Subject: Inspection robot for glasshouse sites

Hello,

We are an integrator and fit out glasshouses and farm parks. One grower with several sites wants a wheeled inspection robot to patrol the rows day and night. It should send pictures by 5G or Wi-Fi and log temperature, humidity, light and CO2. We expect to take 50 a year. We can pay about 28,000 dollars each, and no more than 20,000 dollars for tooling in all.

The paths set the size: at most 900 mm long, 650 mm wide and 1,100 mm high, whatever its wheels or camera are doing. It must turn round at a row end 1.1 m wide without shunting. It needs 2.5 m/s on the service roads, and must manage 10 degree ramps, 50 mm kerbs and puddles 150 mm deep. Our van's tail lift allows 100 kg. Hoses and mist call for IP55.

The camera must look over the benches from at least 800 mm, turn round without end, and tilt from straight down to straight up. It must also carry our 0.5 kg multispectral sensor.

A patrol lasts 5 hours at 170 W on average, from a 36 V battery. The docks are already there. Each has two contacts, sprung through 25 mm, at 340 and 395 mm above the floor, the upper one positive, giving 42 V and 10 A. An infrared beacon sits at 300 mm.

Visitors walk the same paths. When someone presses stop, or power fails, the robot must halt within 2 m from top speed on the level, and it must stay put on a ramp. A touch at front or rear must stop it too. Staff must be able to push it away with a flat battery.

Please tell us what you would propose.

Regards

The designer's answer:

## Turning round in 1.1 m

The row end decides the layout. I size drive, steering and brakes at the 100 kg limit, with a wheelbase of 510 mm and a track of 360 mm.

| Layout | Result |
|---|---|
| Four fixed wheels, skid steering | At friction 0.8, spinning needs 0.8 × 981 × 0.255 / 0.18 / 4 = 278 N a wheel, but grip gives 196 N. It turns only by spinning its tyres and digging up the path. |
| Front wheels steered, 45° lock | The outer front corner runs on a radius of about 1.1 m, so a U-turn takes over 2 m. |
| **All four wheels steered** | It spins about its middle with the wheels at 55°. The bumper corners sweep a circle of 0.89 m. |

Four steered wheels cost four servos, but only they turn in that width without digging up the path. With ±110° of travel the robot also drives sideways.

## What kerbs and ramps ask of a wheel

The tyre radius is 101.5 mm.

- **Ramp:** 981 × sin 10° = 170 N. With 100 N of soft-ground drag that is 270 × 0.1015 / 4 = 6.9 N m a wheel.
- **Kerb:** the edge lies 87.5 mm ahead of the axle and 51.5 mm below it. With the other axle pushing, the front one needs friction of 0.57 and about 14 N m a wheel at equal loads. The rear one is worse: with the front wheels up and the centre of gravity at 430 mm, 668 of 981 N rests on its edge, which asks friction of 0.8 and 23 N m a wheel.
- **Speed:** 3 m/s is 282 rpm.

A geared motor would have to hang beside the wheel in the mud, or drive down through the steering. I choose a direct-drive hub motor, rated 10 N m and 25 N m peak. The wheel turns on 6002 and 6904 bearings, one each side of the tyre's middle. The hub has a lip seal inboard and O-rings at both covers.

## A leg that keeps drive force out of the steering

The leg stands inboard of the tyre. A straight one would put the steering axis about 60 mm off the contact patch. Peak drive would then twist it with 25 / 0.1015 × 0.06 = 14.8 N m, above the steering's rated 12 N m. So the leg is cranked, and its axis passes through the patch. Turning on the spot then takes about 0.8 × 245 N × 20 mm = 4 N m. A 1.27 N m servo with a 10:1 reducer covers it.

The worst side load comes as the robot is about to tip. With an estimated centre of gravity at 430 mm, that happens at 180 / 430 = 0.42 g. One wheel then carries 490 N down and 206 N across.

- **Leg, 44 × 10 mm S355:** at the cable clip's thread, (206 × 209 + 490 × 60) / 667 = 109 MPa if both loads bend it the same way, against 355. Fatigue at that thread is still to be worked out.
- **Steering bearings, two 30205:** 206 N × 281 mm over 29 mm between their middles gives 2.0 kN each, far below their static rating.

## Keeping four tyres down

Rigid legs would lift a wheel on uneven paths. Springs beside the wheels would sit in water and mud. I hang each steering unit inside the body on two parallel arms, 100 mm long and 70 mm apart, with 15 mm of travel up and 10 mm down.

The spring has 4 mm wire, a 34 mm mean diameter and 6.5 coils, so about 9.9 N/mm. Fitted 13 mm short, it gives 129 N, for some 50 kg of body on four corners. The steering sleeve moves 1.1 mm aside as the arms swing, so a flexible rubber wiper seals it at the belly.

## A dry body on a small tooling budget

An injection mould for a hood of this size would use up the tooling money. A 3 mm vacuum-formed hood needs one simple tool, and its faces lean 41° and 21°, which lets it off. The frame is flat plate, bolted, rather than a welded tube frame that would need machining afterwards.

| Pieces | Material | Process and what it asks |
|---|---|---|
| Hood | ASA | Vacuum forming: sloping faces, holes routed later |
| Skirt | 5052, 2 mm | Laser, rolled corners, one closing weld |
| Belly, tray, shelf, side plates | 5052, 5 mm | Laser: flat outlines |
| Cross plates | 6061, 10 mm | Laser; thick enough for M5 threads in the edges |
| Uprights, posts, arms | 6061 | Milling, reamed pivots |
| Sleeves, rims, hub covers | 6061 | Turning |
| Steering shafts, axles | 42CrMo4 | Turning: hardened seal tracks, ground journals |
| Legs | S355, 10 mm | Laser, one bend of 15 mm inside radius |
| Pedestal | DC01, 2 mm | Laser, bent, welded |
| Camera head and housing bodies | 6063 | Sawn extrusion, milled |
| Camera base, caps, faces | 6061 | Milling |
| Lidar cap | PA12 | Powder printing, no tool |
| Gaskets | EPDM rubber or foam | Laser, squeezed to stop washers |

## An eye above the benches

Four masts carry the camera's weight from the pedestal's top down through the hood to the electronics tray, so the plastic carries none of it. The lens sits at 900 mm. Pan runs through a slip ring.

Each axis has a 0.125 N m stepper, a 16:20 belt and a 50:1 worm, 62.5:1 in all. At an assumed 35 % efficiency that is 2.7 N m at standstill. The sensor, centred 100 mm ahead of the tilt axis, asks 0.5 N m. The worm's lead angle is 3.6°, so it holds without current or a brake.

## Power, stopping and leads

The battery is 36 V × 26 Ah = 936 Wh, which at 170 W lasts 5.5 hours. Computer, lidar, router, camera, infrared lamp and held-off brakes take 40 + 8 + 6 + 5 + 8 + 12 = 79 W. That leaves 91 W for driving and the rest.

Spring-applied brakes of 8 N m in each hub give 4 × 8 / 0.1015 = 315 N. The stop button and all four bumpers work a safety relay that bypasses the computer. A release unit with its own cells opens the brakes while a button is held.

With the wheels across, the tyres stand 281.5 mm from the middle, 17.5 mm outside the front bumper's sides, and would reach a leg first. So each flank has a foam bumper of the rear one's section, on a rail screwed to the skirt's sill. It reaches 298 mm, 16.5 mm past the tyres. Sideways patrol runs at 0.1 m/s. Down a 10° ramp the robot rolls free in the 50 ms delay, covers 7 mm and gains 1.7 × 0.05 = 0.085 m/s. The brakes then slow 100 kg by (315 − 170) / 100 = 1.45 m/s², which takes 0.185² / (2 × 1.45) = 0.012 m: 19 mm in all, more than the 16.5.

The charging strips have a diode, so they are dead away from the dock. Each wheel's 8 mm lead leaves through the hollow axle and hangs in a free loop, so that it can follow the steering.

Bought in: servos, reducers, dampers, stators, magnet rings, tyres, brakes, battery, lidar, all four bumpers and the electronics, but for two circuit boards of our own.

## Putting it together and reaching it later

1. Build two steering units onto each cross plate on the bench, then lower them through the belly.
2. Fit shelf, electronics, tray and masts.
3. Raise the skirt from below; add legs and wheels.
4. Lower the hood; fit pedestal and camera, and plug them in through the tail opening.
5. Raise the battery on its hatch last.

A wheel drops out of its open slot with its lead. The fuses lie behind the service panel.

## Check against the brief

| Target | Verdict |
|---|---|
| 900 × 650 × 1,100 mm | Met before the scanners and wheel guards: 800 long; 596 wide over the flank bumpers, whatever the wheels do; 981 high with camera tilted, without the sensor |
| Turn in 1.1 m | Met: 0.89 m; the flank bumpers sweep only 0.81 m |
| 100 kg | The parts add up to about 92 kg, which leaves 8 for leads, sensor, scanners, wheel guards and a larger pack; to be weighed |
| 2.5 m/s | Met by motor speed: 3 m/s |
| 10° ramp | Met: 6.9 of 10 N m |
| 50 mm kerb | Not shown: the rear axle needs friction of about 0.8 and 23 of 25 N m peak. Grippier tyres or a run-up must be worked out, then tested |
| 150 mm puddles | Belly at 262 mm stays clear; submerged hubs to be tested |
| IP55 | To be tested, above all the fan's filter and the mast seals |
| Camera at 800 mm, endless pan, ±90° tilt | Met: 900 mm when level, 819 at the glass looking straight down; slip ring; ±90° |
| 0.5 kg sensor | Missed so far: torque met, but the model has no bracket, which needs the sensor's size and screw holes from the buyer |
| Pictures, 5G, Wi-Fi, climate | Fitted; range to be tested |
| 5 h, 170 W, 36 V | 5.5 h by nameplate, but 5 h take 850 of 936 Wh, so a pack worn by a tenth falls short, and the charging diode keeps it from filling. A larger pack must be worked out; draw to be tested |
| Dock | Met: strips centred at 339.5 and 394.5 mm, 10 mm behind the bumper's face; sensor at 299 mm |
| Stop in 2 m | 1.6 m from 3 m/s at 100 kg, with 50 ms delay; to be tested |
| Hold on ramp, push when flat | Holding met: 315 N against 170 N. The release unit opens the brakes; pushing to be tested, as wheels left turned must first be straightened by hand |
| Stop on touch | Missed at speed: a touch stops it, but not within the front bumper's 10 mm, so it needs the scanner. Near obstacles it is held to 0.1 m/s ahead and 0.2 m/s astern: on the level that takes 7 of 10 mm and 16 of 25, to be tested; down a 10° ramp it is missed, with 19 and 40 mm. The bare rear corners miss it too |
| 50 a year, price, tooling | Not costed; quotes must settle it before release. The formed hood, laser-cut plate and printed cap serve it |

These weak spots remain, and the first four must be cured:

- The front bumper has only 10 mm before the charging strips, so near obstacles the robot creeps at 0.1 m/s. At speed, people depend on the lidar and the drivers' limits, not on the safety relay. A safety-rated laser scanner in the nose must therefore work that relay, its field outreaching the stopping distance at each speed and giving way to the bumper at 0.1 m/s, or the robot could never dock. Its place, price and weight, and how it sees in mist, have to be worked out. Astern, 0.5 m/s takes 65 mm against the rear bumper's 25, so the tail needs a scanner as well.
- Down a 10° ramp every bumper is too shallow, since the robot rolls free until the brakes bite. It needs faster brakes, deeper bumpers or a lower speed there.
- The skirt's rear corners are bare for 52 mm each side of the rear bumper, which must wrap round them. All bumpers hang 247 mm above the floor, so a tyre can reach a foot first: wheel guards must be designed.
- The flank bumpers give only 16.5 mm before the tyres, so sideways patrol is held to 0.1 m/s. The hand transmitter allows 1 m/s, and whoever drives must then keep people clear, which is no safeguard: a lower limit has to be settled. Ahead, the flank bumpers' sloping ends stand 34 mm outside the front bumper, and astern 98 mm outside the rear one; whether a touch there stops the robot is to be tested.
- Tipping at 0.42 g limits bends to 0.2 g, so 3 m/s needs a 4.6 m radius.
- Stopping from 3 m/s down a 10° ramp takes over 3 m. By its map the robot therefore slows to 2 m/s before a ramp begins, since the inertial unit feels the slope only once on it, and the drivers hold that limit all the way down: with 315 − 170 = 145 N left to brake 100 kg, and 0.085 m/s gained in the delay, it stops in 2.085² / (2 × 1.45) + 2.04 × 0.05 = 1.6 m, to be tested.
- Water 300 mm deep would stand above the belly's underside, which its foam seals are not proven for.

I have yet to put the scanners and the other cures into the model that follows. They hold up the release, because visitors walk the same paths.

design.py (build123d, millimetres) builds the pieces and their assembly, and ends with product, the parts list, where each made piece names the folder of its shop programs. Its other words: bodies: what moves as one, the first standing still; joins: how the copies of a body hold; joints: a tree, each at 0 in the pose drawn; stops: copies that meet at the end of a range; loops: pins that close a linkage; couples: gears, screws, belts and cables; rolls: how it runs on the floor; springs: their two ends; cables: drawn only; order: each copy with the way it comes from, and how far; show: about six seconds of the product at work; along: threaded on before the wire is fixed; bends: pressed aside as the other moves; yearly: how many are made in a year; spec: the ratings, loads, sizes and flows of such a product; drives: what moves each axis; tools: tool points with their payload. Part 1 of 5:

FILE: design.py
import math
from functools import cache
from itertools import pairwise

from build123d import *


# Four-wheel-steer patrol robot. The nose points to -x; the origin is on the floor between the wheels.

# ---- Running gear
WHEELBASE, TRACK = 510, 360
TYRE_R, TYRE_W = 101.5, 51
STEER_RANGE, STEER_RATIO = 110, 10
BUMP, DROOP = 15, 10

# ---- Skirt and hood
BODY_L, BODY_W, BODY_R = 730, 504, 50
SKIRT_Z, SKIRT_TOP, SEAM_Z, DECK_Z = 247, 449, 451, 615
DECK_L, DECK_W, DECK_EDGE_R = 440, 380, 9
SHEET, HOOD_WALL = 2, 3
NOSE_X, SIDE_Y = BODY_L / 2, BODY_W / 2
NOSE_LEAN = math.degrees(math.atan2((BODY_L - DECK_L) / 2, DECK_Z - SEAM_Z))
SIDE_LEAN = math.degrees(math.atan2((BODY_W - DECK_W) / 2, DECK_Z - SEAM_Z))
SEAM_SCREW_Z, SEAM_SCREW_X = 439, (-275, -117, 117, 275)
TAB_W, TAB_FOOT_Z, TAB_LAP = 30, 429, 28
SILL_W, SILL_H, SIDE_SILL_L, END_SILL_L = 20, 15, 600, 380
SIDE_SILL_SCREWS, END_SILL_SCREWS = (-257, -138, 138, 257), (-60, 60)
BUMPER_NOSE, BUMPER_SIDE, BUMPER_END_X, BUMPER_EDGE_R, BUMPER_GROOVE = 24, 12, -235, 5, 1.5  # it stands 10 proud of the charging strips
SEAM_LIP_T, SEAM_LIP_LAP = 1.5, 4
LAMP_Z, LAMP_H, LAMP_LEG = 331, 16, 21
TAIL_BUMPER_W, TAIL_BUMPER_FACE, TAIL_BUMPER_H, TAIL_BUMPER_OUT, TAIL_BUMPER_R = 400, 310, 45, 46, 8
RAIL_T, RAIL_SPAN, RAIL_LEAD_AT, RAIL_LEAD_HOLE, EDGE_LEAD = 10, 240, (105, 277), 10, 4.5  # the rear bumper's rail, its screws and its lead
FLANK_L, FLANK_FACE, FLANK_STEP, FLANK_LEAD_X = 620, 540, (230, SILL_H + 2), 34  # the flank bumpers share the rear one's section, and step up over the front one's ends
# Seals lie between stop washers or fixed gaps: the gasket and the foam are both squeezed by a third
GASKET, GASKET_GAP, FOAM, FOAM_GAP, STOP_WASHER = 1.5, 1, 3, 2, {3: 5, 4: 7, 5: 9}
NOSE_FOAM, NOSE_GAP = 1.5, 1  # soft closed-cell EPDM between the thin skirt and the charging block or docking sensor
CHARGE_Z, CHARGE_W, CHARGE_H, CHARGE_T = 367, 104, 82, 13
CHARGE_INSERT, CHARGE_INSERT_L = (6, 6.5), 6  # the hole for an M5 insert, and the insert's length
STRIP_H, STRIP_T, STRIP_SCREW_Y, CHARGE_SCREW_Y, TERMINAL_WAY = 27, 3, 35, 40, 18
STRIP_Z = (CHARGE_H - STRIP_H) / 2
CHARGE_BED, CHARGE_CHANNEL = CHARGE_T - STRIP_T, 2
DOCK_Z, DOCK_W, DOCK_H, DOCK_T = 299, 126, 42, 3
DOCK_WINDOW, DOCK_SCREWS, DOCK_SENSOR = (76, 18), (110, 26), (120, 36, 22)
PANEL_Z, PANEL_W, PANEL_H, PANEL_RIM = 370, 280, 116, 18  # service panel
PANEL_SCREWS = [(y, z) for y in (-131, 0, 131) for z in (-49, 49)]
FAN_Y, FAN_SIZE, FAN_T, FAN_PITCH, VENT_PITCH = 80, 60, 15, 50, 7
BUTTON_AT, SOCKET_AT, FITTING_HOLE, STOP_HOLE = (0, 20), (0, -18), 19.2, 22.3
SPEAKER_Z, NOSE_RING_D, NOSE_RING_T, SOUND_PITCH, SOUND_D = 512, 82, 1.5, 5, 2
AERIAL_X, AERIAL_Y, GROMMET_AT, REMOTE_AT = -152, 70, (-5, -18), (22, 92)
AERIAL_HOLE, GROMMET_HOLE, MAST_HOLE, LIDAR_HOLE = 8.5, 22, 23, 113
TAIL_BUTTON_Y, TAIL_BUTTON_Z, TAIL_BUTTON_H, TAIL_BUTTON_DEPTH, TAIL_BUTTON_HOLE = 170, 477, 18, 20, 19.5
AERIAL_SEAL, GROMMET_GRIP, HOOD_PASS_X = (15.5, 2, 1.15), 0.3, 255  # groove: mean diameter, width, depth

# ---- Lidar
LIDAR_X, LIDAR_D, LIDAR_Z, LIDAR_H = -202, 103, 590, 72
CUP_D, CUP_Z, CUP_FLOOR = 110, 565, 6
LIDAR_POST_Y, CUP_BORE, CUP_SEAL, LIDAR_KEY_WAY = 32, LIDAR_D + 1, (106, 609, 611.6), 12
LIDAR_OUTLET, LIDAR_OUTLET_Z, CUP_NOTCH = (14, 16), 8, 16  # the cable leaves the lidar's side, aft: diameter and length of its boss
LIDAR_DOWELS = (-44.45, 44.45)  # the usual lidar foot: 1/4-20 between two dowels 3 1/2 inch apart
CAP_R, CAP_REAR_X, CAP_WALL, CAP_EAVE, CAP_CROWN, CAP_OPEN, CAP_FOOT = 58, 80, 3, 50, 63, 7, (4, 2)
CAP_SCREWS = [(90, -44), (90, 44)]

# ---- Pedestal and riser
PEDESTAL_X, PEDESTAL_W, PEDESTAL_Z, PEDESTAL_R = 85, 220, 722, 18
PEDESTAL_RIDGE_X, PEDESTAL_KNEE_Z = 254, 530
STOP_DOWN, PROBE_DOWN, PROBE_Y = 70, 160, 50  # down the pedestal's back
SONAR_Y, SONAR_Z, SONAR_DEPTH = 75, 505, 16  # in the pedestal's lip
RISER_T, RISER_TUBE, RISER_H = 3, 80, 16
# A bearer on the front masts props the deck under the pedestal's seal
BEARER_X, BEARER_W, BEARER_BAR, BEARER_ARM, BEARER_PLAY = (78, 160), 230, 44, 30, 0.5
COLLAR_D, COLLAR_H, COLLAR_PITCH, COLLAR_THREAD = 42, 15, 32, 10
MAST_SEAL_H, MAST_SEAL_DROP, PEDESTAL_SEAL_W, PEDESTAL_SEAL_OUT = 30, 18, 4, 1.5  # the rear masts pass the hood lower, behind its brow

# ---- Frame: all of it
PLATE, BELLY_GAP = 5, 3
BELLY_Z = SKIRT_Z + SILL_H
FLOOR_Z, FRAME_H = BELLY_Z + PLATE, 178
FRAME_TOP = FLOOR_Z + FRAME_H
CROSS_X, CROSS_T, CROSS_THREAD, FRAME_W = 82, 10, 13, 432
CROSS_FOOT_Y, CROSS_TOP_Y, CROSS_END_Z = (-60, 60), (-180, -112, 112, 180), (45, 89, 133)
SIDE_PLATE_L = 184
TRAY_L, TRAY_W, TRAY_WING = 500, 240, 184
PILLAR_D, PILLAR_THREAD, PILLAR_AT = 20, 20, (225, 100)
BATTERY, BATTERY_PLUG, PAD, PAD_GAP, PAD_Y = (140, 400, 65), (40, 12), (130, 40, 5), 3.5, (-170, 170)
BATTERY_POLES = [(-10, 7), (10, 6)]  # x and diameter of plus and minus, unlike so that they key the plug
BATTERY_SCREWS, BATTERY_SOCKET_Z, BATTERY_PLUG_H, LEAD_CLIPS = (100, 240), 50, 30, [(30, 140), (56, 140)]
HATCH, HATCH_TOP, HATCH_SCREW_Y = (184, 454), BELLY_Z - FOAM_GAP, (-192, -96, 0, 96, 192)
STANDOFF_L, STANDOFF_AT = 65, (55, 209)
SHELF_Z, SHELF_L, SHELF_W = FLOOR_Z + STANDOFF_L, 140, 430
BUMPER_GLAND_AT, DRAIN_AT, DRAIN_D = (-305, 0), (-320, -50), 12
WHEEL_SOCKET_AT, WHEEL_SOCKET_HOLE, WHEEL_PLUG_DROP, WHEEL_PLUG_OUT, WHEEL_PLUG_TURN = (270, 80), 20.2, 40, 32, 45  # M23 motor plugs on an M20 x 1.5 mount
WIPER_T, WIPER_GAP, WIPER_RING_T, WIPER_OD, WIPER_PITCH, BELLY_HOLE = 2, 1.6, 5, 104, 65, 78
MIDDLE_PASS, CORNER_PASS, PASS_D = (40, 62), (178, 85), 30
# The plugs of all that sits on the hood hang behind the service panel
BRACKET_X, BRACKET_W, BRACKET_FOOT, BRACKET_LOW, BRACKET_SCREWS, SOCKET_HOLE = TRAY_L / 2 + 6, 84, 28, 336, [(238, -25), (238, 25)], 16.2
BRACKET_SOCKETS = {"pedestal": (-24, 390), "camera": (24, 390), "hood": (24, 354)}
COAX_SOCKETS, COAX_HOLE, COAX_PLUG_L = {"Aerial": (-31, 354), "Wi-Fi aerial": (-5, 354)}, 12.9, 33  # TNC bulkheads, 1/2-28
# Bought electrics: middle, length between the two screws, and the turn about z
DRIVER_AT, DRIVER_SCREWS = 160, 142
SHELF_UNITS = {
    "Contactor": ((-32, 160), 56, 90), "Precharge relay": ((-32, 94), 58, 0), "Safety relay": ((0, 32), 104, 0), "Converter 12 V": ((0, -50), 112, 0), "Converter 19 V": ((0, -145), 112, 0)}
BELLY_UNITS = {
    "Main fuse": ((315, 52), 60, 90), "Fuse block": ((315, -38), 84, 90), "Bus bar": ((252, 0), 104, 90),  # every fuse lies behind the service panel
    "Brake chopper": ((-257, 0), 112, 90)}  # the belly cools its resistor
TRAY_UNITS = {"Computer": ((-92, 0), 196, 90), "Router": ((0, -160), 122, 0), "Inertial unit": ((35, 0), 44, 90), "Radio receiver": ((160, -38), 58, 0),
              "Brake release": ((160, 24), 104, 0)}
BOARD_AT, BOARD, BOARD_HOLES, BOARD_LIFT = (0, 160), (120, 80, 1.6), (110, 70), 10
BOARD_SOCKETS = {name: (16 * k - 40, y) for y, row in ((30, "precharge, dock, left lamp, right lamp, fan, safety"), (-30, "computer, probe, inertial, drives, contactor, supply"))
                 for k, name in enumerate(row.split(", "))} | {"strobe": (-51, 2)}

# ---- Suspension, about the steering axis with +x toward the robot's middle: all of it
ARM_L, ARM_W, ARM_T, BUSH_D, DAMPER_WAY = 100, 24, 10, 10, 22
PIVOT_X, PIVOT_Z, PIVOT_D, PIVOT_SINK, PIVOT_THREAD = 48, (316, 386), 8, 12.8, 12.5
UPRIGHT_W, UPRIGHT_Z, UPRIGHT_T, UPRIGHT_POST = 72, 304, 16, 24
EAR_R, EAR_W, EAR_GAP = 10, 40, 20
ARM_IN = UPRIGHT_W / 2 + 1.1  # a bush's flange and its play
ARM_OUT = ARM_IN + ARM_T
POST_X, POST_T = PIVOT_X + ARM_L - 12, 32
POST_SCREWS, POST_FOOT_Y, POST_WINDOW = [(y, z) for y in (-24, 24) for z in (294, 424)], 20, (28, 50)
POST_DOWELS, POST_DOWEL, POST_WASHER = [(0, z) for z in (294, 424)], 6, 1.6
DAMPER_L, DAMPER_LEAN, DAMPER_FOOT = 125, 14.5, (76, UPRIGHT_Z + EAR_R)
DAMPER_HEAD = (DAMPER_FOOT[0] + DAMPER_L * math.sin(math.radians(DAMPER_LEAN)), DAMPER_FOOT[1] + DAMPER_L * math.cos(math.radians(DAMPER_LEAN)))
SPRING_OD, SPRING_WIRE, SPRING_COILS, SPRING_Z, SPRING_FITTED, SPRING_FREE = 38, 4, 6.5, 23, 77, 90
SWING = [round(math.degrees(math.asin(rise / ARM_L)), 1) for rise in (-DROOP, BUMP)]
DAMPER_DROOP, DAMPER_BUMP = (
    abs(DAMPER_L - math.dist(DAMPER_HEAD, (DAMPER_FOOT[0] + ARM_L * (1 - math.cos(a)), DAMPER_FOOT[1] + ARM_L * math.sin(a)))) for a in map(math.radians, SWING))

SLEEVE_Z, SLEEVE_D, SLEEVE_FLANGE, SLEEVE_PITCH, SLEEVE_PILOT = 249, 70, 98, 59.4, 66
TAPER_Z, UPPER_TAPER_Z, TAPER_T = 275, 287.75, 16.25  # two 30205, back to back
SHAFT_Z, SHAFT_TOP, SHAFT_PITCH, SHAFT_PILOT, KEY_Z = 240, 313, 30.4, 25, 283
SHAFT_KEY, REDUCER_PILOT = (5.02, 9.3), 40  # DIN 6885 keyway; the pilot of a 60 mm planetary reducer
STOP_R, STOP_PIN, STOP_PIN_L, STOP_ANGLE, DOWEL_FIT = 30.5, 5, 16, STEER_RANGE + 11.5, 0.02
REDUCER_Z, REDUCER_H, REDUCER_PCD, SERVO_H, SERVO_PCD, SERVO_SIZE = UPRIGHT_Z + UPRIGHT_T, 76, 52, 105, 70, 60
LEG_Y, LEG_T, LEG_W, LEG_R, LEG_HEAD, CLIP_AT = 55, 10, 44, 15, 56, (0, 209)
WHEEL_LEAD, LEAD_BEND, LEAD_SLACK = 8, 25, (140, 150)  # the loop's reach from the steering axis: toward the middle, and inboard

# ---- Hub wheel, about its axle with +z inboard
RIM_R, RIM_LIP_R, RIM_BED, COVER_R, MAGNET_R, STATOR_R = 66.5, 71, 21, 63, 54, 48
OUTER_SCREW_R, INNER_SCREW_R, COVER_SCREWS = 51, 58.5, 6
AXLE_END, AXLE_FLATS, AXLE_BORE, AXLE_FLOOR, AXLE_PORT, AXLE_PORT_Z = 76, 14, 9, 11, 8, 16
AXLE_SLEEVE_L = 8.5  # it lines the axle's port down to the bore
BUNG_SEAT, BUNG_L = 10, 10
LEG_EYE = (16.3, AXLE_FLATS + 0.25)
STATOR_SLOTS, MAGNET_POLES = 27, 30
TREAD_BLOCKS, TYRE_GRIP = 30, 2.5
COVER_SEAL = (124.4, 20.35, 21.65)  # groove: diameter, from, to
# A spring-applied brake sits on the axle, and its disc's lugs run in the inner cover
BRAKE_R, BRAKE_Z, BRAKE_T, BRAKE_DISC = 44, 21, 16, (10, 13)  # the disc: from, to
DRUM_R, DRUM_WALL, BRAKE_LUGS, LUG_R, LUG_W = BRAKE_R + 1, 8, 3, 45.5, 8
INNER_BEARING_Z, INNER_BEARING_T, HUB_END = BRAKE_Z + BRAKE_T, 9, LEG_Y - 1

# ---- Pan and tilt camera, about the pan axis
PAN_X, TILT_Z = 160, 894
FOOT_Z, FOOT_SIZE, FOOT_T, FOOT_PITCH = PEDESTAL_Z + 2 * RISER_T + RISER_H, 140, 8, 120
FOOT_SEAL = (130, 2.5, 1.6)  # groove: mean diameter, width, depth
SEAT_SEAL, SEAT_DEPTH, CHEEK_SEAL, PAN_SEAL_BORE = (45, 2.5, 1.6), 3, (41.8, 1.15), 50.6  # under the spindle, under a tilt carrier, round the pan O-ring
BASE_SIZE, BASE_R, BASE_EDGE_R, BASE_TOP, BASE_WALL, BASE_ROOF, PLUG_AT = 106, 14, 5, 803, 6, 10, (-24, 768)
INLET_FLANGE, INLET_FLANGE_T, INLET_PITCH = 31, 2.5, 24
INLET_HOLE, INLET_SEAL = 16.5, (20.5, 2, 1.15)  # groove: mean diameter, width, depth
SPINDLE_SEAT, SPINDLE_SCREW_R, SPINDLE_TOP, SPINDLE_BORE, HUB_PITCH, HUB_PILOT = 50, 18, 859, 12.5, 51, 40
HEAD_L, HEAD_W, HEAD_Z, HEAD_EAVE, HEAD_CROWN, HEAD_CAP = 112, 104, 812, 941, 947, 8
HEAD_WALL, HEAD_FLOOR, HEAD_CEILING, ROD_SLIT, ROD_L, ROD_WASHER = 5, 820, 939, 2.4, 130, 0.5
ROD_SEAT, ROD_SINK = 10, 2.5  # flat seats for the rods' washers, under the rear cap's edge round
HEAD_RODS = [(-42, 816), (42, 816), (-22, 942), (22, 942)]
CAP_EDGE_R, CAP_THREAD, CAP_POCKET, FRONT_POCKET_Z, REAR_POCKET_Z = 3, 5, 4, (830, 890), (908, HEAD_CEILING - 1)  # the pockets clear the pulleys
POD_Y, POD_L, POD_W, POD_H, POD_FLANK, POD_WALL = 105, 132, 84, 94, 56, 4
POD_PLATE, POD_EDGE_R, POD_SINK, POD_GASKET, POD_GAP, POD_SCREWS = 7, 2, 3.2, 2, 1.6, (70, 46)
POD_EAVE_Z, POD_EAVE = 24, (1, 2)  # a groove along each flank: depth, width
POD_THREAD, POD_RAIL_Z, POD_MOUNTS = 9, 30, [(15, 16), (-15, -16)]
LAMP_WINDOW, LENS_WINDOW, LENS_Z, GLASS_T = 56, 46, 6, 2
WIPER_Z, WIPER_L, WIPER_PARK, WIPER_ARM_T, BLADE_L = -31, 54, 43, 0.8, 36
WIPER_HUB_D, WIPER_HUB_H, WIPER_HUB_GAP = 12, 5, 0.5
WIPER_SHAFT, WIPER_FLAT, WIPER_SCREW_R, BLADE_PRESS = 3, 1, 3.75, 0.3  # the flat lies 1 from the axis
CARRIER_SCREW_R, CARRIER_PILOT, TILT_FLATS, TILT_BORE, SET_FLAT, POD_RING = 23.5, 38, 14, 10, 9.5, 1.5
TILT_PORT, TILT_PORT_Y = 9, 37.5  # the leads leave the shaft beside the tilt motor, where they swing free
TILT_RANGE, TILT_PIN, TILT_PIN_R, TILT_SLOT = 90, 4, 15.5, (5, 3, 186)  # a pin in each pod ends its way in a slot: width, depth, angle
# Worm drive, about the wheel's middle; pan and tilt share it
WORM_RATIO, WORM_Y, WORM_BEARING, WHEEL_LIFT = 50, 33, 10.99, 22
MODULE, PRESSURE_ANGLE, BACKLASH, WORM_L, WHEEL_FACE = 1, 20, 0.1, 18, 10
WORM_SHIM, HOME_AT = 0.2, (-16, 12)
BLOCK_X, BLOCK_GAP, BLOCK_W, BLOCK_END_SCREWS = (-39.5, 22), 32 + WORM_SHIM, 20, (28, 38)
BLOCK_FEET, BLOCK_THREAD = [(x, WORM_Y + 3, -WHEEL_LIFT) for x in (-26, 10)], 8.5
MOTOR_PLATE_T, MOTOR_AT, MOTOR_PITCH, MOTOR_SLIDE = 3, (26, 36.3), 26, 2
PULLEY_TEETH, BELT_PITCH = (16, 20), 2
HEAD_BOARD_Z, HEAD_BOARD, HEAD_BOARD_HOLES, HEAD_BOARD_LIFT = 862, (84, 62, 1.6), (74, 52), 5
HEAD_SOCKETS = {"tilt motor": (-26, 24), "camera": (-5, 24), "lamp": (14, 24), "tilt home": (25, 24), "pan motor": (-24, -24), "pan home": (-8, -24), "slip ring": (14, -24)}

# ---- Threads, screw heads and fits
PITCH = {2: 0.4, 3: 0.5, 4: 0.7, 5: 0.8, 6: 1, 8: 1.25}
CLEAR = {2: 2.4, 3: 3.4, 4: 4.5, 5: 5.5, 6: 6.6}
CLINCH_HOLE = {4: 5.4, 5: 6.4}
KEY_SIZE = {3: 2, 4: 2.5, 5: 3, 6: 4}
HOUSING_FIT, SHAFT_FIT, LEAD_IN = 0.008, -0.007, 0.5  # on the radius: outer rings are pressed, M7, and inner rings slide, g6
HUB_FIT = 0.013  # P7: the wheels' outer rings turn with the load, and stay tight in a cover of 80 C

UP, DOWN, AFT, FORE, RIGHT, LEFT = (0, 0, 1), (0, 0, -1), (1, 0, 0), (-1, 0, 0), (0, 1, 0), (0, -1, 0)
STANDING, HANGING = (Align.CENTER, Align.CENTER, Align.MIN), (Align.CENTER, Align.CENTER, Align.MAX)
CUT = Mode.SUBTRACT


def grid(a, b, z=0, about=(0, 0)):
    """The corners of a rectangle a by b."""
    return [(about[0] + i * a / 2, about[1] + j * b / 2, z) for i in (-1, 1) for j in (-1, 1)]


def circle(r, count, z=0, start=0):
    return [(r * math.cos(a := math.radians(start + 360 * k / count)), r * math.sin(a), z) for k in range(count)]


def facing(point, way):
    return Plane(point, z_dir=way).location


def holes(points, way, d, depth):
    """Plain holes into the face that looks along way."""
    with Locations(*[facing(p, way) for p in points]):
        Cylinder(d / 2, depth, align=HANGING, mode=CUT)


def tapped(points, way, d, depth):
    """Blind threads, drilled three pitches deeper."""
    holes(points, way, d, depth)
    holes(points, way, d - PITCH[d], depth + 3 * PITCH[d])


def countersunk(points, way, d, depth):
    """Clearance holes for ISO 10642 heads."""
    holes(points, way, CLEAR[d], depth)
    with Locations(*[facing(p, way) for p in points]):
        Cone(d / 2, 1.12 * d, 0.62 * d, align=HANGING, mode=CUT)


def ring_groove(z, mean, width, depth):
    """An O-ring's groove in a face at z; upward if depth is positive."""
    with BuildSketch(Plane.XY.offset(z)) as sketch:
        Circle((mean + width) / 2)
        Circle((mean - width) / 2, mode=CUT)
    return extrude(sketch.sketch, amount=depth, mode=Mode.PRIVATE)


def lead_in(points, way, d):
    """Chamfers at the mouths of bores."""
    with Locations(*[facing(p, way) for p in points]):
        Cone(d / 2, d / 2 + LEAD_IN, LEAD_IN, align=HANGING, mode=CUT)


def boss(d, low, high, at=(0, 0), mode=Mode.ADD):
    with Locations((*at, low)):
        Cylinder(d / 2, high - low, align=STANDING, mode=mode)


def block(x, y, z, mode=Mode.ADD):
    """A box between two values on each axis."""
    with Locations((x[0], y[0], z[0])):
        Box(x[1] - x[0], y[1] - y[0], z[1] - z[0], align=Align.MIN, mode=mode)


def chamfered(points):
    """A closed outline; a third number at a corner chamfers it."""
    out = []
    for k, p in enumerate(points):
        for q in (points[k - 1], points[(k + 1) % len(points)]) if len(p) > 2 else (p,):
            f = p[2] / math.dist(p[:2], q[:2]) if len(p) > 2 else 0
            out.append((p[0] + f * (q[0] - p[0]), p[1] + f * (q[1] - p[1])))
    return out


def half_section(points):
    """The sketch of a turned piece, from (radius, z) corners."""
    with BuildSketch(Plane.XZ) as sketch:
        with BuildLine():
            Polyline(*chamfered(points), close=True)
        make_face()
    return sketch.sketch


def bent(plane, outside, t, r):
    """The edge view of sheet t thick whose outer face runs through these corners, turning left at each."""
    corners = [Vector(p) for p in outside]
    normals = [Vector(0, 0, 1).cross(b - a).normalized() for a, b in zip(corners, corners[1:])]
    pairs = zip(corners, [normals[0], *normals], [*normals, normals[-1]])
    inside = [p + (a + b) * (t / (1 + a.dot(b))) for p, a, b in pairs]
    with BuildSketch(plane) as sketch:
        with BuildLine():
            FilletPolyline(*corners, radius=r + t)
            FilletPolyline(*inside, radius=r)
            Line(corners[0], inside[0])
            Line(corners[-1], inside[-1])
        make_face()
    return sketch.sketch


def body_outline(z, inset=0):
    with BuildSketch(Plane.XY.offset(z)) as sketch:
        RectangleRounded(BODY_L - 2 * inset, BODY_W - 2 * inset, BODY_R - inset)
    return sketch.sketch


def unit_screws(at, span, turn, z=0):
    return [(at[0] + x, at[1] + y, z) for x, y, _ in circle(span / 2, 2, start=turn)]


# ---- Places that two pieces share
CORNERS = {"front left": (-1, -1), "front right": (-1, 1), "rear left": (1, -1), "rear right": (1, 1)}
SILL_SCREWS = ([(x, j * (SIDE_Y - SHEET - SILL_W / 2)) for x in SIDE_SILL_SCREWS for j in (-1, 1)]
               + [(i * (NOSE_X - SHEET - SILL_W / 2), y) for y in END_SILL_SCREWS for i in (-1, 1)])
POST_FEET = [(i * (WHEELBASE / 2 - POST_X - POST_T / 2), j * TRACK / 2 + y) for i, j in CORNERS.values() for y in (-POST_FOOT_Y, POST_FOOT_Y)]
CROSS_FEET = [(i * CROSS_X, y) for i in (-1, 1) for y in CROSS_FOOT_Y]
HATCH_SCREWS = [(i * CROSS_X, y) for i in (-1, 1) for y in HATCH_SCREW_Y]
CROSS_TOPS = [(i * CROSS_X, y) for i in (-1, 1) for y in CROSS_TOP_Y]
PILLARS = [p[:2] for p in grid(2 * PILLAR_AT[0], 2 * PILLAR_AT[1])]
STANDOFFS = [p[:2] for p in grid(2 * STANDOFF_AT[0], 2 * STANDOFF_AT[1])]
WHEEL_SOCKETS = [(i * WHEEL_SOCKET_AT[0], j * WHEEL_SOCKET_AT[1]) for i, j in CORNERS.values()]
TRAY_PASSES = [p[:2] for p in grid(2 * CORNER_PASS[0], 2 * CORNER_PASS[1])] + [(MIDDLE_PASS[0], j * MIDDLE_PASS[1]) for j in (-1, 1)]
MASTS = [p[:2] for p in grid(FOOT_PITCH, FOOT_PITCH, about=(PAN_X, 0))]
FRONT_MASTS, REAR_MASTS = MASTS[:2], MASTS[2:]
COLLAR_SCREWS = [p for mast in FRONT_MASTS for p in unit_screws(mast, COLLAR_PITCH, 90)]
AERIALS = {"Aerial": (AERIAL_X, -AERIAL_Y), "Wi-Fi aerial": (AERIAL_X, AERIAL_Y)}
LIDAR_POSTS = [(LIDAR_X, -LIDAR_POST_Y), (LIDAR_X, LIDAR_POST_Y)]
NOSE_FACET = Plane((-NOSE_X + (SPEAKER_Z - SEAM_Z) * math.tan(math.radians(NOSE_LEAN)), 0, SPEAKER_Z), x_dir=LEFT,
                   z_dir=(-math.cos(math.radians(NOSE_LEAN)), 0, math.sin(math.radians(NOSE_LEAN))))
TAIL_FACET = Plane((NOSE_X - (TAIL_BUTTON_Z - SEAM_Z) * math.tan(math.radians(NOSE_LEAN)), 0, TAIL_BUTTON_Z), x_dir=RIGHT,
                   z_dir=(math.cos(math.radians(NOSE_LEAN)), 0, math.sin(math.radians(NOSE_LEAN))))
TAIL_BUTTONS = {"Release button": (-TAIL_BUTTON_Y, 0, 0), "Reset button": (TAIL_BUTTON_Y, 0, 0)}
SONARS = [(NOSE_X + SHEET, y, SONAR_Z) for y in (-SONAR_Y, SONAR_Y)]
SOUND_HOLES = [(0, 0, 0), *circle(SOUND_PITCH, 6), *circle(2 * SOUND_PITCH, 12)]
PEDESTAL_BACK = [(NOSE_X + SHEET, SEAM_Z + 1), (NOSE_X + SHEET, PEDESTAL_KNEE_Z), (PEDESTAL_RIDGE_X, PEDESTAL_Z), (PEDESTAL_X + SHEET, PEDESTAL_Z)]
PEDESTAL_SLOPE = Plane((PEDESTAL_RIDGE_X, 0, PEDESTAL_Z), x_dir=(NOSE_X + SHEET - PEDESTAL_RIDGE_X, 0, PEDESTAL_KNEE_Z - PEDESTAL_Z),
                       z_dir=(PEDESTAL_Z - PEDESTAL_KNEE_Z, 0, NOSE_X + SHEET - PEDESTAL_RIDGE_X))
NOSE = Plane((-NOSE_X, 0, 0), x_dir=LEFT, z_dir=FORE)
TAIL = Plane((NOSE_X, 0, PANEL_Z), x_dir=RIGHT, z_dir=AFT)


def at_height(points, z):
    return [(p[0], p[1], z) for p in points]


# ======== Shells and what sits on them

def hood_body(wall=0, below=0):
    """The hood's faceted form, or the room inside a wall of that thickness."""
    nose, side = math.radians(NOSE_LEAN), math.radians(SIDE_LEAN)
    low, high, r = SEAM_Z - below, DECK_Z - wall, BODY_R - wall
    x = [NOSE_X - wall / math.cos(nose) - (z - SEAM_Z) * math.tan(nose) for z in (low, high)]
    y = [SIDE_Y - wall / math.cos(side) - (z - SEAM_Z) * math.tan(side) for z in (low, high)]
    with BuildPart() as form:
        for plane, half, mode in ((Plane.XZ, x, Mode.ADD), (Plane.YZ, y, Mode.INTERSECT)):
            with BuildSketch(plane):
                Polygon((-half[0], low), (half[0], low), (half[1], high), (-half[1], high), align=None)
            extrude(amount=BODY_L, both=True, mode=mode)
        for i, j in CORNERS.values():
            with BuildSketch(Plane.XY.offset(low)):
                with Locations((i * x[0], j * y[0])):
                    Rectangle(2 * r, 2 * r)
                with Locations((i * (x[0] - r), j * (y[0] - r))):
                    Circle(r, mode=CUT)
            ridge = Vector(i * (x[1] - x[0]), j * (y[1] - y[0]), high - low)
            extrude(amount=ridge.length, dir=ridge.normalized(), mode=CUT)
        fillet(form.edges().group_by(Axis.Z)[-1], DECK_EDGE_R - wall)
    return form.part


@cache
def make_hood():
    with BuildPart() as hood:
        add(hood_body())
        add(hood_body(HOOD_WALL, below=1), mode=CUT)
        holes([(LIDAR_X, 0, DECK_Z)], UP, LIDAR_HOLE, 60)
        holes(at_height(MASTS, DECK_Z), UP, MAST_HOLE, 25)  # under the pedestal
        holes([(HOOD_PASS_X, 0, DECK_Z)], UP, PASS_D, 65)  # the pedestal's plug drops through it to its socket
        holes([(*GROMMET_AT, DECK_Z)], UP, GROMMET_HOLE, HOOD_WALL)
        holes(at_height(AERIALS.values(), DECK_Z), UP, AERIAL_HOLE, HOOD_WALL)
        holes([TAIL_FACET.offset(1).from_local_coords(p) for p in TAIL_BUTTONS.values()], TAIL_FACET.z_dir, TAIL_BUTTON_HOLE, HOOD_WALL + 2)
        holes([(LIDAR_X + x, y, DECK_Z) for x, y in CAP_SCREWS], UP, CLEAR[4], HOOD_WALL)
        holes([NOSE_FACET.offset(1).from_local_coords(p) for p in SOUND_HOLES], NOSE_FACET.z_dir, SOUND_D, HOOD_WALL + 2)
    return hood.part


def lamp_band(outer, inner, height, leg):
    """A band round a corner of the skirt, about that corner's centre, in the quadrant of -x and -y."""
    with BuildPart() as band:
        extrude(bent(Plane.XY, [(-outer, leg), (-outer, -outer), (leg, -outer)], outer - inner, inner), amount=height / 2, both=True)
    return band.part


LAMP_PLACES = [Pos(BODY_R - NOSE_X, j * (SIDE_Y - BODY_R), LAMP_Z) * Rot(0, 0, turn) for j, turn in ((-1, 0), (1, -90))]


def charging_holes(screw=CLEAR[5]):  # air round the live terminals
    with BuildSketch() as sketch:
        with GridLocations(0, 2 * STRIP_Z, 1, 2):
            SlotCenterToCenter(2 * STRIP_SCREW_Y, TERMINAL_WAY)
        with GridLocations(2 * CHARGE_SCREW_Y, 0, 2, 1):
            Circle(screw / 2)
    return sketch.sketch


def dock_holes(screw=CLEAR[3]):
    with BuildSketch() as sketch:
        RectangleRounded(*DOCK_WINDOW, 4)
        with GridLocations(*DOCK_SCREWS, 2, 2):
            Circle(screw / 2)
    return sketch.sketch


@cache
def make_skirt():
    with BuildPart() as skirt:
        extrude(body_outline(SKIRT_Z), amount=SKIRT_TOP - SKIRT_Z)
        extrude(body_outline(SKIRT_Z, SHEET), amount=SEAM_Z - SKIRT_Z, mode=CUT)
        for j in (-1, 1):
            holes([(x, j * SIDE_Y, SEAM_SCREW_Z) for x in SEAM_SCREW_X], (0, j, 0), CLEAR[4], SHEET)
            holes([(x, j * SIDE_Y, SKIRT_Z + SILL_H / 2) for x in (-RAIL_SPAN / 2, RAIL_SPAN / 2)], (0, j, 0), CLEAR[6], SHEET)
            holes([(j * FLANK_LEAD_X, j * SIDE_Y, RAIL_LEAD_AT[1])], (0, j, 0), RAIL_LEAD_HOLE, SHEET)  # for the flank bumper's lead
            holes([(j * NOSE_X, 0, SEAM_SCREW_Z)], (j, 0, 0), CLEAR[4], SHEET)
        for place in LAMP_PLACES:
            add(place * lamp_band(BODY_R + 1, BODY_R - SHEET - 1, LAMP_H, LAMP_LEG), mode=CUT)
        with BuildSketch(NOSE):
            add(Pos(0, CHARGE_Z) * charging_holes())
            add(Pos(0, DOCK_Z) * dock_holes())
            with Locations((-RAIL_SPAN / 2, SKIRT_Z + SILL_H / 2)):
                Circle(CLEAR[6] / 2)  # for the bumper's lead
        extrude(amount=-SHEET, mode=CUT)
        with BuildSketch(TAIL):
            RectangleRounded(PANEL_W - 2 * PANEL_RIM, PANEL_H - 2 * PANEL_RIM, 8)
            with Locations(*PANEL_SCREWS):
                Circle(3)
            with Locations((0, SKIRT_Z + SILL_H / 2 - PANEL_Z)):
                with GridLocations(RAIL_SPAN, 0, 2, 1):
                    Circle(CLEAR[6] / 2)
        extrude(amount=-SHEET, mode=CUT)
        holes([(NOSE_X, *RAIL_LEAD_AT)], AFT, RAIL_LEAD_HOLE, SHEET)  # for the rear bumper's lead
    return skirt.part


def sill(length, screws, rail=False):
    with BuildPart() as bar:
        Box(length, SILL_W, SILL_H, align=STANDING)
        holes([(x, 0, SILL_H) for x in screws], UP, CLEAR[5], SILL_H)
        if rail:
            holes([(x, SILL_W / 2, SILL_H / 2) for x in (-RAIL_SPAN / 2, RAIL_SPAN / 2)], RIGHT, CLEAR[6], SILL_W)
    return bar.part


@cache
def make_side_sill():
    return sill(SIDE_SILL_L, SIDE_SILL_SCREWS, rail=True)


@cache
def make_end_sill():
    return sill(END_SILL_L, END_SILL_SCREWS, rail=True)


def tab_outside(lean):
    """Corners of a hood tab's outer face: up the skirt's inside at x = 0, then along the hood's inside."""
    a = math.radians(lean)
    knee = SEAM_Z - (HOOD_WALL / math.cos(a) - SHEET) / math.tan(a)
    return [(0, TAB_FOOT_Z), (0, knee), (-TAB_LAP * math.sin(a), knee + TAB_LAP * math.cos(a))]


def hood_tab(lean):
    with BuildPart() as tab:
        extrude(bent(Plane.XZ, tab_outside(lean), SHEET, SHEET), amount=TAB_W / 2, both=True)
        holes([(0, 0, SEAM_SCREW_Z)], AFT, CLINCH_HOLE[4], SHEET)
    return tab.part


@cache
def make_side_tab():
    return hood_tab(SIDE_LEAN)


@cache
def make_end_tab():
    return hood_tab(NOSE_LEAN)


@cache
def make_seam_seal():  # its lip laps the skirt, so that rain from the hood runs past the joint
    with BuildPart() as seal:
        extrude(body_outline(0, -SEAM_LIP_T) - body_outline(0, HOOD_WALL), amount=FOAM)
        extrude(body_outline(0, -SEAM_LIP_T) - body_outline(0), amount=-SEAM_LIP_LAP)
    return seal.part


@cache
def make_belly_seal():
    with BuildPart() as seal:
        extrude(body_outline(0, SHEET - BELLY_GAP / 2) - body_outline(0, SHEET + BELLY_GAP), amount=PLATE)
    return seal.part


@cache
def make_lidar_seal():
    with BuildPart() as seal:
        boss(CUP_D + 1.5 * (LIDAR_HOLE - CUP_D), CUP_Z, DECK_Z, (LIDAR_X, 0))
        boss(CUP_D + 0.04, CUP_Z, DECK_Z, (LIDAR_X, 0), CUT)
        add(hood_body(), mode=Mode.INTERSECT)
        add(hood_body(HOOD_WALL, below=1), mode=CUT)
    return seal.part


@cache
def make_pedestal_seal():
    with BuildPart() as seal:
        with BuildSketch(Plane.XY.offset(SEAM_Z)) as plan:
            with Locations((NOSE_X + 1, 0)):
                Rectangle(NOSE_X + 1 - PEDESTAL_X + PEDESTAL_SEAL_OUT, PEDESTAL_W + 2 * PEDESTAL_SEAL_OUT, align=(Align.MAX, Align.CENTER))
            fillet(plan.vertices().group_by(Axis.X)[0], PEDESTAL_R + PEDESTAL_SEAL_OUT)
            offset(amount=-PEDESTAL_SEAL_W, mode=CUT)
        extrude(amount=PEDESTAL_Z - SEAM_Z)
        add(hood_body(-FOAM), mode=Mode.INTERSECT)
        add(hood_body(), mode=CUT)
    return seal.part


@cache
def make_mast_seal():  # it fills the hood's hole, and stands above the deck as an upstand
    r, outside = PILLAR_D / 2 + 0.02, (PILLAR_D + 1.5 * (MAST_HOLE - PILLAR_D)) / 2
    with BuildPart() as seal:
        revolve(half_section([(r, 0), (outside, 0), (outside, MAST_SEAL_H, 1.5), (r, MAST_SEAL_H)]), Axis.Z)
    return seal.part


def bumper_outline(z, inset=0):
    with BuildSketch(Plane.XY.offset(z)) as sketch:
        RectangleRounded(BODY_L + 2 * (BUMPER_NOSE - inset), BODY_W + 2 * (BUMPER_SIDE - inset), BODY_R + BUMPER_SIDE - inset)
    return sketch.sketch


@cache
def make_bumper():
    with BuildPart() as bumper:
        extrude(bumper_outline(0), amount=SILL_H)
        fillet(bumper.edges().filter_by(Plane.XY), BUMPER_EDGE_R)
        extrude(bumper_outline(SILL_H / 2, -1) - bumper_outline(SILL_H / 2, BUMPER_GROOVE), amount=BUMPER_GROOVE / 2, both=True, mode=CUT)
        extrude(body_outline(0), amount=SILL_H, mode=CUT)
        split(bisect_by=Plane.YZ.offset(BUMPER_END_X), keep=Keep.BOTTOM)
    return bumper.part


@cache
def make_corner_lamp():
    with BuildPart() as lamp:
        add(lamp_band(BODY_R + 1, BODY_R - SHEET, LAMP_H - 0.6, LAMP_LEG - 0.3))
        add(lamp_band(BODY_R - SHEET, BODY_R - SHEET - 6, LAMP_H + 8, LAMP_LEG + 4))
    return lamp.part


@cache
def make_bumper_rail():
    with BuildPart() as rail:
        block((0, RAIL_T), (-TAIL_BUMPER_W / 2, TAIL_BUMPER_W / 2), (0, TAIL_BUMPER_H))
        holes([(0, y, SILL_H / 2) for y in (-RAIL_SPAN / 2, RAIL_SPAN / 2)], FORE, 6, RAIL_T)
        holes([(0, RAIL_LEAD_AT[0], RAIL_LEAD_AT[1] - SKIRT_Z)], FORE, 2 * RAIL_LEAD_HOLE, RAIL_T)  # room for the grommet
    return rail.part


@cache
def make_rear_bumper():
    with BuildPart() as bumper:
        with BuildSketch():
            Polygon((RAIL_T, -TAIL_BUMPER_W / 2), (TAIL_BUMPER_OUT, -TAIL_BUMPER_FACE / 2), (TAIL_BUMPER_OUT, TAIL_BUMPER_FACE / 2), (RAIL_T, TAIL_BUMPER_W / 2), align=None)
        extrude(amount=TAIL_BUMPER_H)
        fillet(bumper.edges().group_by(Axis.X)[-1], TAIL_BUMPER_R)
    return bumper.part


def flank_steps():
    """Room for the front bumper's ends; cut at both ends, so that one form fits either flank."""
    for j in (-1, 1):
        block((-1, TAIL_BUMPER_OUT + 1), sorted((j * FLANK_STEP[0], j * (FLANK_L / 2 + 1))), (-1, FLANK_STEP[1]), CUT)


@cache
def make_flank_rail():
    with BuildPart() as rail:
        block((0, RAIL_T), (-FLANK_L / 2, FLANK_L / 2), (0, TAIL_BUMPER_H))
        flank_steps()
        holes([(0, y, SILL_H / 2) for y in (-RAIL_SPAN / 2, RAIL_SPAN / 2)], FORE, 6, RAIL_T)
        holes([(0, -FLANK_LEAD_X, RAIL_LEAD_AT[1] - SKIRT_Z)], FORE, 2 * RAIL_LEAD_HOLE, RAIL_T)  # room for the grommet
    return rail.part


@cache
def make_flank_bumper():
    with BuildPart() as bumper:
        with BuildSketch():
            Polygon((RAIL_T, -FLANK_L / 2), (TAIL_BUMPER_OUT, -FLANK_FACE / 2), (TAIL_BUMPER_OUT, FLANK_FACE / 2), (RAIL_T, FLANK_L / 2), align=None)
        extrude(amount=TAIL_BUMPER_H)
        fillet(bumper.edges().group_by(Axis.X)[-1], TAIL_BUMPER_R)
        flank_steps()
    return bumper.part


@cache
def make_charging_block():
    with BuildPart() as insulator:
        Box(CHARGE_W, CHARGE_H, CHARGE_BED, align=STANDING)
        with Locations((0, 0, CHARGE_BED)):
            Box(CHARGE_W, CHARGE_H - 2 * STRIP_H, CHARGE_CHANNEL, align=HANGING, mode=CUT)
        holes(grid(2 * STRIP_SCREW_Y, 2 * STRIP_Z, CHARGE_BED), UP, CLEAR[4], CHARGE_BED)
        holes([(x, 0, 0) for x in (-CHARGE_SCREW_Y, CHARGE_SCREW_Y)], DOWN, *CHARGE_INSERT)
    return insulator.part


@cache
def make_contact_strip():
    with BuildPart() as strip:
        Box(CHARGE_W, STRIP_H - 0.4, STRIP_T, align=STANDING)
        countersunk([(x, 0, STRIP_T) for x in (-STRIP_SCREW_Y, STRIP_SCREW_Y)], UP, 4, STRIP_T)
    return strip.part


@cache
def make_dock_bezel():
    with BuildPart() as bezel:
        with BuildSketch():
            RectangleRounded(DOCK_W, DOCK_H, 5)
            add(dock_holes(), mode=CUT)
        extrude(amount=DOCK_T)
    return bezel.part


def gasket_of(size, openings):
    with BuildPart() as gasket:
        with BuildSketch():
            Rectangle(*size)
            add(openings, mode=CUT)
        extrude(amount=NOSE_FOAM)
    return gasket.part


@cache
def make_dock_gasket():
    return gasket_of(DOCK_SENSOR[:2], dock_holes(STOP_WASHER[3]))


@cache
def make_charging_gasket():
    return gasket_of((CHARGE_W, CHARGE_H), charging_holes(STOP_WASHER[5]))


@cache
def make_dock_sensor():
    with BuildPart() as sensor:
        Box(*DOCK_SENSOR, align=HANGING)
        with BuildSketch():
            RectangleRounded(DOCK_WINDOW[0] - 1, DOCK_WINDOW[1] - 1, 3.6)
        extrude(amount=NOSE_GAP + SHEET + 2)
        holes([(x, 0, NOSE_GAP + SHEET + 2) for x in (-24, 0, 24)], UP, 10, 1)
        holes(grid(*DOCK_SCREWS), UP, 3, 8)
    return sensor.part


def panel_outline():
    with BuildSketch() as outline:
        RectangleRounded(PANEL_W, PANEL_H, 10)
    return outline.sketch


@cache
def make_service_panel():
    with BuildPart() as panel:
        with BuildSketch():
            add(panel_outline())
            with Locations(*PANEL_SCREWS, *[p[:2] for p in grid(FAN_PITCH, FAN_PITCH, about=(FAN_Y, 0))]):
                Circle(CLEAR[4] / 2, mode=CUT)
            with Locations((-FAN_Y, 0), (FAN_Y, 0)):
                with GridLocations(0, VENT_PITCH, 1, 6):
                    SlotOverall(46, 3.5, mode=CUT)
            with Locations(BUTTON_AT, SOCKET_AT):
                Circle(FITTING_HOLE / 2, mode=CUT)
        extrude(amount=SHEET)
    return panel.part


@cache
def make_panel_gasket():
    with BuildPart() as gasket:
        with BuildSketch():
            add(panel_outline())
            RectangleRounded(PANEL_W - 2 * PANEL_RIM, PANEL_H - 2 * PANEL_RIM, 8, mode=CUT)
            with Locations(*PANEL_SCREWS):
                Circle(4.75, mode=CUT)
        extrude(amount=FOAM)
    return gasket.part


@cache
def make_filter_mat():
    with BuildPart() as mat:
        with BuildSketch():
            RectangleRounded(FAN_SIZE, FAN_SIZE, 4)
            with GridLocations(FAN_PITCH, FAN_PITCH, 2, 2):
                Circle(STOP_WASHER[4] / 2, mode=CUT)
        extrude(amount=FOAM)
    return mat.part


@cache
def make_nose_ring():
    with BuildPart() as ring:
        with BuildSketch():
            Circle(NOSE_RING_D / 2)
            Circle(NOSE_RING_D / 2 - 4, mode=CUT)
        extrude(amount=NOSE_RING_T)
    return ring.part


CUP_SECTION = [(CUP_BORE / 2, CUP_Z, 0.5), (CUP_D / 2, CUP_Z, 0.5), (CUP_D / 2, DECK_Z, 0.5), (CUP_BORE / 2, DECK_Z, 0.5),
               (CUP_BORE / 2, CUP_SEAL[2]), (CUP_SEAL[0] / 2, CUP_SEAL[2]), (CUP_SEAL[0] / 2, CUP_SEAL[1]), (CUP_BORE / 2, CUP_SEAL[1])]
CUP_SCREW_Z, CUP_NOTCH_Z, CUP_THREAD, LIDAR_PLATE_D = LIDAR_Z - CUP_FLOOR / 2, LIDAR_Z + LIDAR_OUTLET_Z, 7, CUP_BORE - 0.2


@cache
def make_lidar_cup():  # it is slid down over the lidar, so that the notch for the cable ends under the O-ring
    with BuildPart() as cup:
        revolve(half_section(CUP_SECTION), Axis.Z)
        with BuildSketch(Plane.YZ):
            with Locations((0, CUP_Z)):
                SlotCenterToCenter(2 * (CUP_NOTCH_Z - CUP_Z), CUP_NOTCH, rotation=90)
        extrude(amount=CUP_D, mode=CUT)
        holes([(0, CUP_D / 2, CUP_SCREW_Z)], RIGHT, CLEAR[3], CUP_D)
    return cup.part


@cache
def make_lidar_plate():
    with BuildPart() as plate:
        boss(LIDAR_PLATE_D, 0, CUP_FLOOR)
        countersunk([(0, y, CUP_FLOOR) for y in (-LIDAR_POST_Y, LIDAR_POST_Y)], UP, 6, CUP_FLOOR)
        holes([(0, 0, CUP_FLOOR)], UP, CLEAR[6], CUP_FLOOR)
        holes([(x, 0, CUP_FLOOR) for x in LIDAR_DOWELS], UP, 4 - DOWEL_FIT, CUP_FLOOR)
        for j in (-1, 1):
            tapped([(0, j * LIDAR_PLATE_D / 2, CUP_FLOOR / 2)], (0, j, 0), 3, CUP_THREAD)
    return plate.part


def cap_body(wall):
    r = CAP_R - wall
    with BuildSketch(Plane.YZ) as half:
        with BuildLine():
            Polyline((0, CAP_CROWN - wall), (0, 0), (r, 0), (r, CAP_EAVE - wall * 0.7))
            TangentArc((0, CAP_CROWN - wall), (r, CAP_EAVE - wall * 0.7), tangent=(1, 0))
        make_face()
    with BuildPart() as form:
        revolve(half.sketch, Axis.Z, 180)
        add(mirror(form.part, Plane.YZ.offset(CAP_REAR_X / 2), mode=Mode.PRIVATE))
        extrude(half.sketch, amount=CAP_REAR_X, dir=AFT)
        extrude(mirror(half.sketch, Plane.XZ, mode=Mode.PRIVATE), amount=CAP_REAR_X, dir=AFT)
    return form.part

@cache
def make_lidar_cap():
    with BuildPart() as cap:
        add(cap_body(0))
        with BuildSketch():
            with Locations((CAP_REAR_X, 0)):
                Circle(CAP_R + CAP_FOOT[0])
            split(bisect_by=Plane.YZ.offset(CAP_REAR_X))
        extrude(amount=CAP_FOOT[1])
        add(cap_body(CAP_WALL), mode=CUT)
        block((-CAP_R - 1, CAP_OPEN), (-CAP_R - 1, CAP_R + 1), (0, LIDAR_Z + LIDAR_H - DECK_Z), CUT)
        block((CUP_D / 2 + 2, CUP_D / 2 + 4), (-CAP_R + 1, CAP_R - 1), (0, CAP_EAVE))  # light baffle
        for x, y in CAP_SCREWS:
            boss(10, 0, 18, (x, y))
            block((x - 1.5, x + 1.5), sorted((y, math.copysign(CAP_R - 2, y))), (0, 18))
        holes(at_height(CAP_SCREWS, 0), DOWN, 3.1, 14)
    return cap.part


@cache
def make_pedestal_wall():
    y = PEDESTAL_W / 2
    with BuildPart() as wall:
        plan = [(NOSE_X + SHEET, y), (PEDESTAL_X, y), (PEDESTAL_X, -y), (NOSE_X + SHEET, -y)]
        extrude(bent(Plane.XY.offset(SEAM_Z), plan, SHEET, PEDESTAL_R - SHEET), amount=PEDESTAL_Z - SEAM_Z, dir=UP)
        extrude(pedestal_side(), amount=y, both=True, mode=Mode.INTERSECT)
    return wall.part


def pedestal_side():
    with BuildSketch(Plane.XZ) as side:
        brow = (DECK_L / 2 + FOAM_GAP / 2, DECK_Z + FOAM_GAP)
        Polygon((PEDESTAL_X, brow[1]), brow, *PEDESTAL_BACK[:3], (PEDESTAL_X, PEDESTAL_Z), align=None)
        fillet(side.vertices().sort_by_distance((*brow, 0))[0], DECK_EDGE_R + FOAM_GAP)
        fillet([v for v in side.vertices() if any(math.dist((v.X, v.Y), p) < 0.1 for p in PEDESTAL_BACK[1:3])], 2 * SHEET)
    return side.sketch


@cache
def make_pedestal_back():
    with BuildPart() as back:
        extrude(bent(Plane.XZ, PEDESTAL_BACK, SHEET, SHEET), amount=PEDESTAL_W / 2 - SHEET, both=True)
        fillet(back.edges().filter_by(Axis.Z).group_by(Axis.X)[0], PEDESTAL_R - SHEET)
        holes(at_height(MASTS, PEDESTAL_Z), UP, CLEAR[6], SHEET)
        holes([PEDESTAL_SLOPE.from_local_coords((STOP_DOWN, 0))], PEDESTAL_SLOPE.z_dir, STOP_HOLE, SHEET)  # stop button
        holes([PEDESTAL_SLOPE.from_local_coords((PROBE_DOWN, y)) for y in (-PROBE_Y, PROBE_Y)], PEDESTAL_SLOPE.z_dir, FITTING_HOLE, SHEET)  # strobe and climate probe
        holes(SONARS, AFT, FITTING_HOLE, SHEET)
    return back.part


@cache
def make_riser_plate():
    with BuildPart() as plate:
        with BuildSketch():
            RectangleRounded(FOOT_SIZE - 4, FOOT_SIZE - 4, 8)
            with GridLocations(FOOT_PITCH, FOOT_PITCH, 2, 2):
                Circle(CLEAR[6] / 2, mode=CUT)
        extrude(amount=RISER_T)
    return plate.part


@cache
def make_riser_tube():
    with BuildPart() as tube:
        with BuildSketch():
            RectangleRounded(RISER_TUBE, RISER_TUBE, 6)
            RectangleRounded(RISER_TUBE - 2 * RISER_T, RISER_TUBE - 2 * RISER_T, 6 - RISER_T, mode=CUT)
        extrude(amount=RISER_H)
    return tube.part


@cache
def make_deck_bearer():  # a bar under the pedestal's front wall, and an arm under each side
    front, back = BEARER_X
    with BuildPart() as bearer:
        with BuildSketch() as outline:
            with Locations((front, 0)):
                Rectangle(back - front, BEARER_W, align=(Align.MIN, Align.CENTER))
            with Locations((front + BEARER_BAR, 0)):
                Rectangle(back - front, BEARER_W - 2 * BEARER_ARM, align=(Align.MIN, Align.CENTER), mode=CUT)
            fillet(outline.vertices(), 8)
        extrude(amount=PLATE)
        holes(at_height(FRONT_MASTS, PLATE), UP, PILLAR_D + BEARER_PLAY, PLATE)
        countersunk(at_height(COLLAR_SCREWS, PLATE), UP, 4, PLATE)
    return bearer.part


# ======== Frame

def belly_threads():
    wipers = [p for i, j in CORNERS.values() for p in grid(WIPER_PITCH, WIPER_PITCH, about=(i * WHEELBASE / 2, j * TRACK / 2))]
    return wipers + [p for unit in [*BELLY_UNITS.values(), *(((i * DRIVER_AT, 0), DRIVER_SCREWS, 90) for i in (-1, 1))] for p in unit_screws(*unit)]


def tray_threads():
    return [p for unit in TRAY_UNITS.values() for p in unit_screws(*unit)] + at_height(BRACKET_SCREWS, 0)


def shelf_threads():
    return [p for unit in SHELF_UNITS.values() for p in unit_screws(*unit)] + at_height(LEAD_CLIPS, 0)


def battery_way():
    """The belly's opening, through which the battery drops out with its plug."""
    with BuildSketch() as way:
        RectangleRounded(BATTERY[0] + 4, BATTERY[1] + 4, 8)
        with Locations((0, BATTERY[1] / 2)):
            RectangleRounded(BATTERY_PLUG[0] + 6, 2 * BATTERY_PLUG[1] + 6, 3)
    return way.sketch


def hatch_outline(screw):
    with BuildSketch() as outline:
        RectangleRounded(*HATCH, 10)
        with Locations(*HATCH_SCREWS):
            Circle(screw / 2, mode=CUT)
    return outline.sketch


@cache
def make_battery_hatch():
    with BuildPart() as hatch:
        extrude(hatch_outline(CLEAR[5]), amount=PLATE)
        holes(grid(*BATTERY_SCREWS), DOWN, CLEAR[5], PLATE)
    return hatch.part


@cache
def make_hatch_gasket():
    with BuildPart() as gasket:
        extrude(hatch_outline(STOP_WASHER[5]) - battery_way(), amount=FOAM)
    return gasket.part


@cache
def make_belly_plate():
    with BuildPart() as belly:
        extrude(body_outline(0, SHEET + BELLY_GAP) - battery_way(), amount=PLATE)
        holes(grid(WHEELBASE, TRACK), DOWN, BELLY_HOLE, PLATE)
        holes(at_height(WHEEL_SOCKETS, 0), DOWN, WHEEL_SOCKET_HOLE, PLATE)
        holes([(*BUMPER_GLAND_AT, 0)], DOWN, SOCKET_HOLE, PLATE)
        holes([(*DRAIN_AT, 0)], DOWN, DRAIN_D, PLATE)  # M12 x 1.5
        holes(at_height(SILL_SCREWS, 0), DOWN, CLINCH_HOLE[5], PLATE)
        holes(at_height(POST_FEET + PILLARS, 0), DOWN, CLEAR[6], PLATE)
        countersunk(at_height(CROSS_FEET + STANDOFFS, 0), DOWN, 5, PLATE)
        holes(at_height(HATCH_SCREWS, 0), DOWN, CLEAR[5], PLATE)
        holes(belly_threads(), DOWN, 4, PLATE)
    return belly.part


CROSS_SCREWS, CROSS_DOWELS = ([(j * TRACK / 2 + y, z - FLOOR_Z, CROSS_T / 2) for j in (-1, 1) for y, z in points] for points in (POST_SCREWS, POST_DOWELS))


@cache
def make_cross_plate():
    with BuildPart() as plate:
        with BuildSketch():
            with Locations((0, FRAME_H / 2)):
                Rectangle(FRAME_W, FRAME_H)
            with Locations((-66, 104), (66, 104)):
                RectangleRounded(104, 96, 15, mode=CUT)  # cable ways
        extrude(amount=CROSS_T / 2, both=True)
        holes(CROSS_SCREWS, UP, CLEAR[6], CROSS_T)
        holes(CROSS_DOWELS, UP, POST_DOWEL + DOWEL_FIT, CROSS_T)
        tapped([(x, 0, 0) for x in CROSS_FOOT_Y + HATCH_SCREW_Y], LEFT, 5, CROSS_THREAD)
        tapped([(x, FRAME_H, 0) for x in CROSS_TOP_Y], RIGHT, 5, CROSS_THREAD)
        for i in (-1, 1):
            tapped([(i * FRAME_W / 2, z, 0) for z in CROSS_END_Z], (i, 0, 0), 5, CROSS_THREAD)
    return plate.part


@cache
def make_side_plate():
    with BuildPart() as plate:
        with BuildSketch():
            with Locations((0, FRAME_H / 2)):
                RectangleRounded(SIDE_PLATE_L, FRAME_H, 3)
                RectangleRounded(100, 90, 20, mode=CUT)
            with Locations(*[(i * CROSS_X, z) for i in (-1, 1) for z in CROSS_END_Z]):
                Circle(CLEAR[5] / 2, mode=CUT)
        extrude(amount=PLATE)
    return plate.part


@cache
def make_electronics_tray():
    with BuildPart() as tray:
        with BuildSketch() as outline:
            Rectangle(TRAY_L, TRAY_W)
            Rectangle(TRAY_WING, FRAME_W)
            fillet(outline.vertices(), 10)
        extrude(amount=PLATE)
        holes(at_height(TRAY_PASSES, 0), DOWN, PASS_D, PLATE)
        holes(at_height(PILLARS + MASTS + LIDAR_POSTS, 0), DOWN, CLEAR[6], PLATE)
        holes(at_height(CROSS_TOPS, 0), DOWN, CLEAR[5], PLATE)
        holes([(LIDAR_X, 0, 0)], DOWN, LIDAR_KEY_WAY, PLATE)  # a driver reaches the lidar's screw through it
        holes(tray_threads(), DOWN, 4, PLATE)
        holes(grid(*BOARD_HOLES, about=BOARD_AT), DOWN, 3, PLATE)
    return tray.part


@cache
def make_power_shelf():
    with BuildPart() as shelf:
        with BuildSketch():
            RectangleRounded(SHELF_L, SHELF_W, 6)
            with Locations(*STANDOFFS):
                Circle(CLEAR[5] / 2, mode=CUT)
            with Locations((0, SHELF_W / 2 - 4)):
                RectangleRounded(50, 24, 5, mode=CUT)  # for the battery's leads
        extrude(amount=PLATE)
        holes(shelf_threads(), DOWN, 4, PLATE)
    return shelf.part


BRACKET_TOP = FRAME_TOP + PLATE + SHEET
BRACKET_OUTSIDE = [(BRACKET_X, BRACKET_LOW), (BRACKET_X, BRACKET_TOP), (BRACKET_X - BRACKET_FOOT, BRACKET_TOP)]
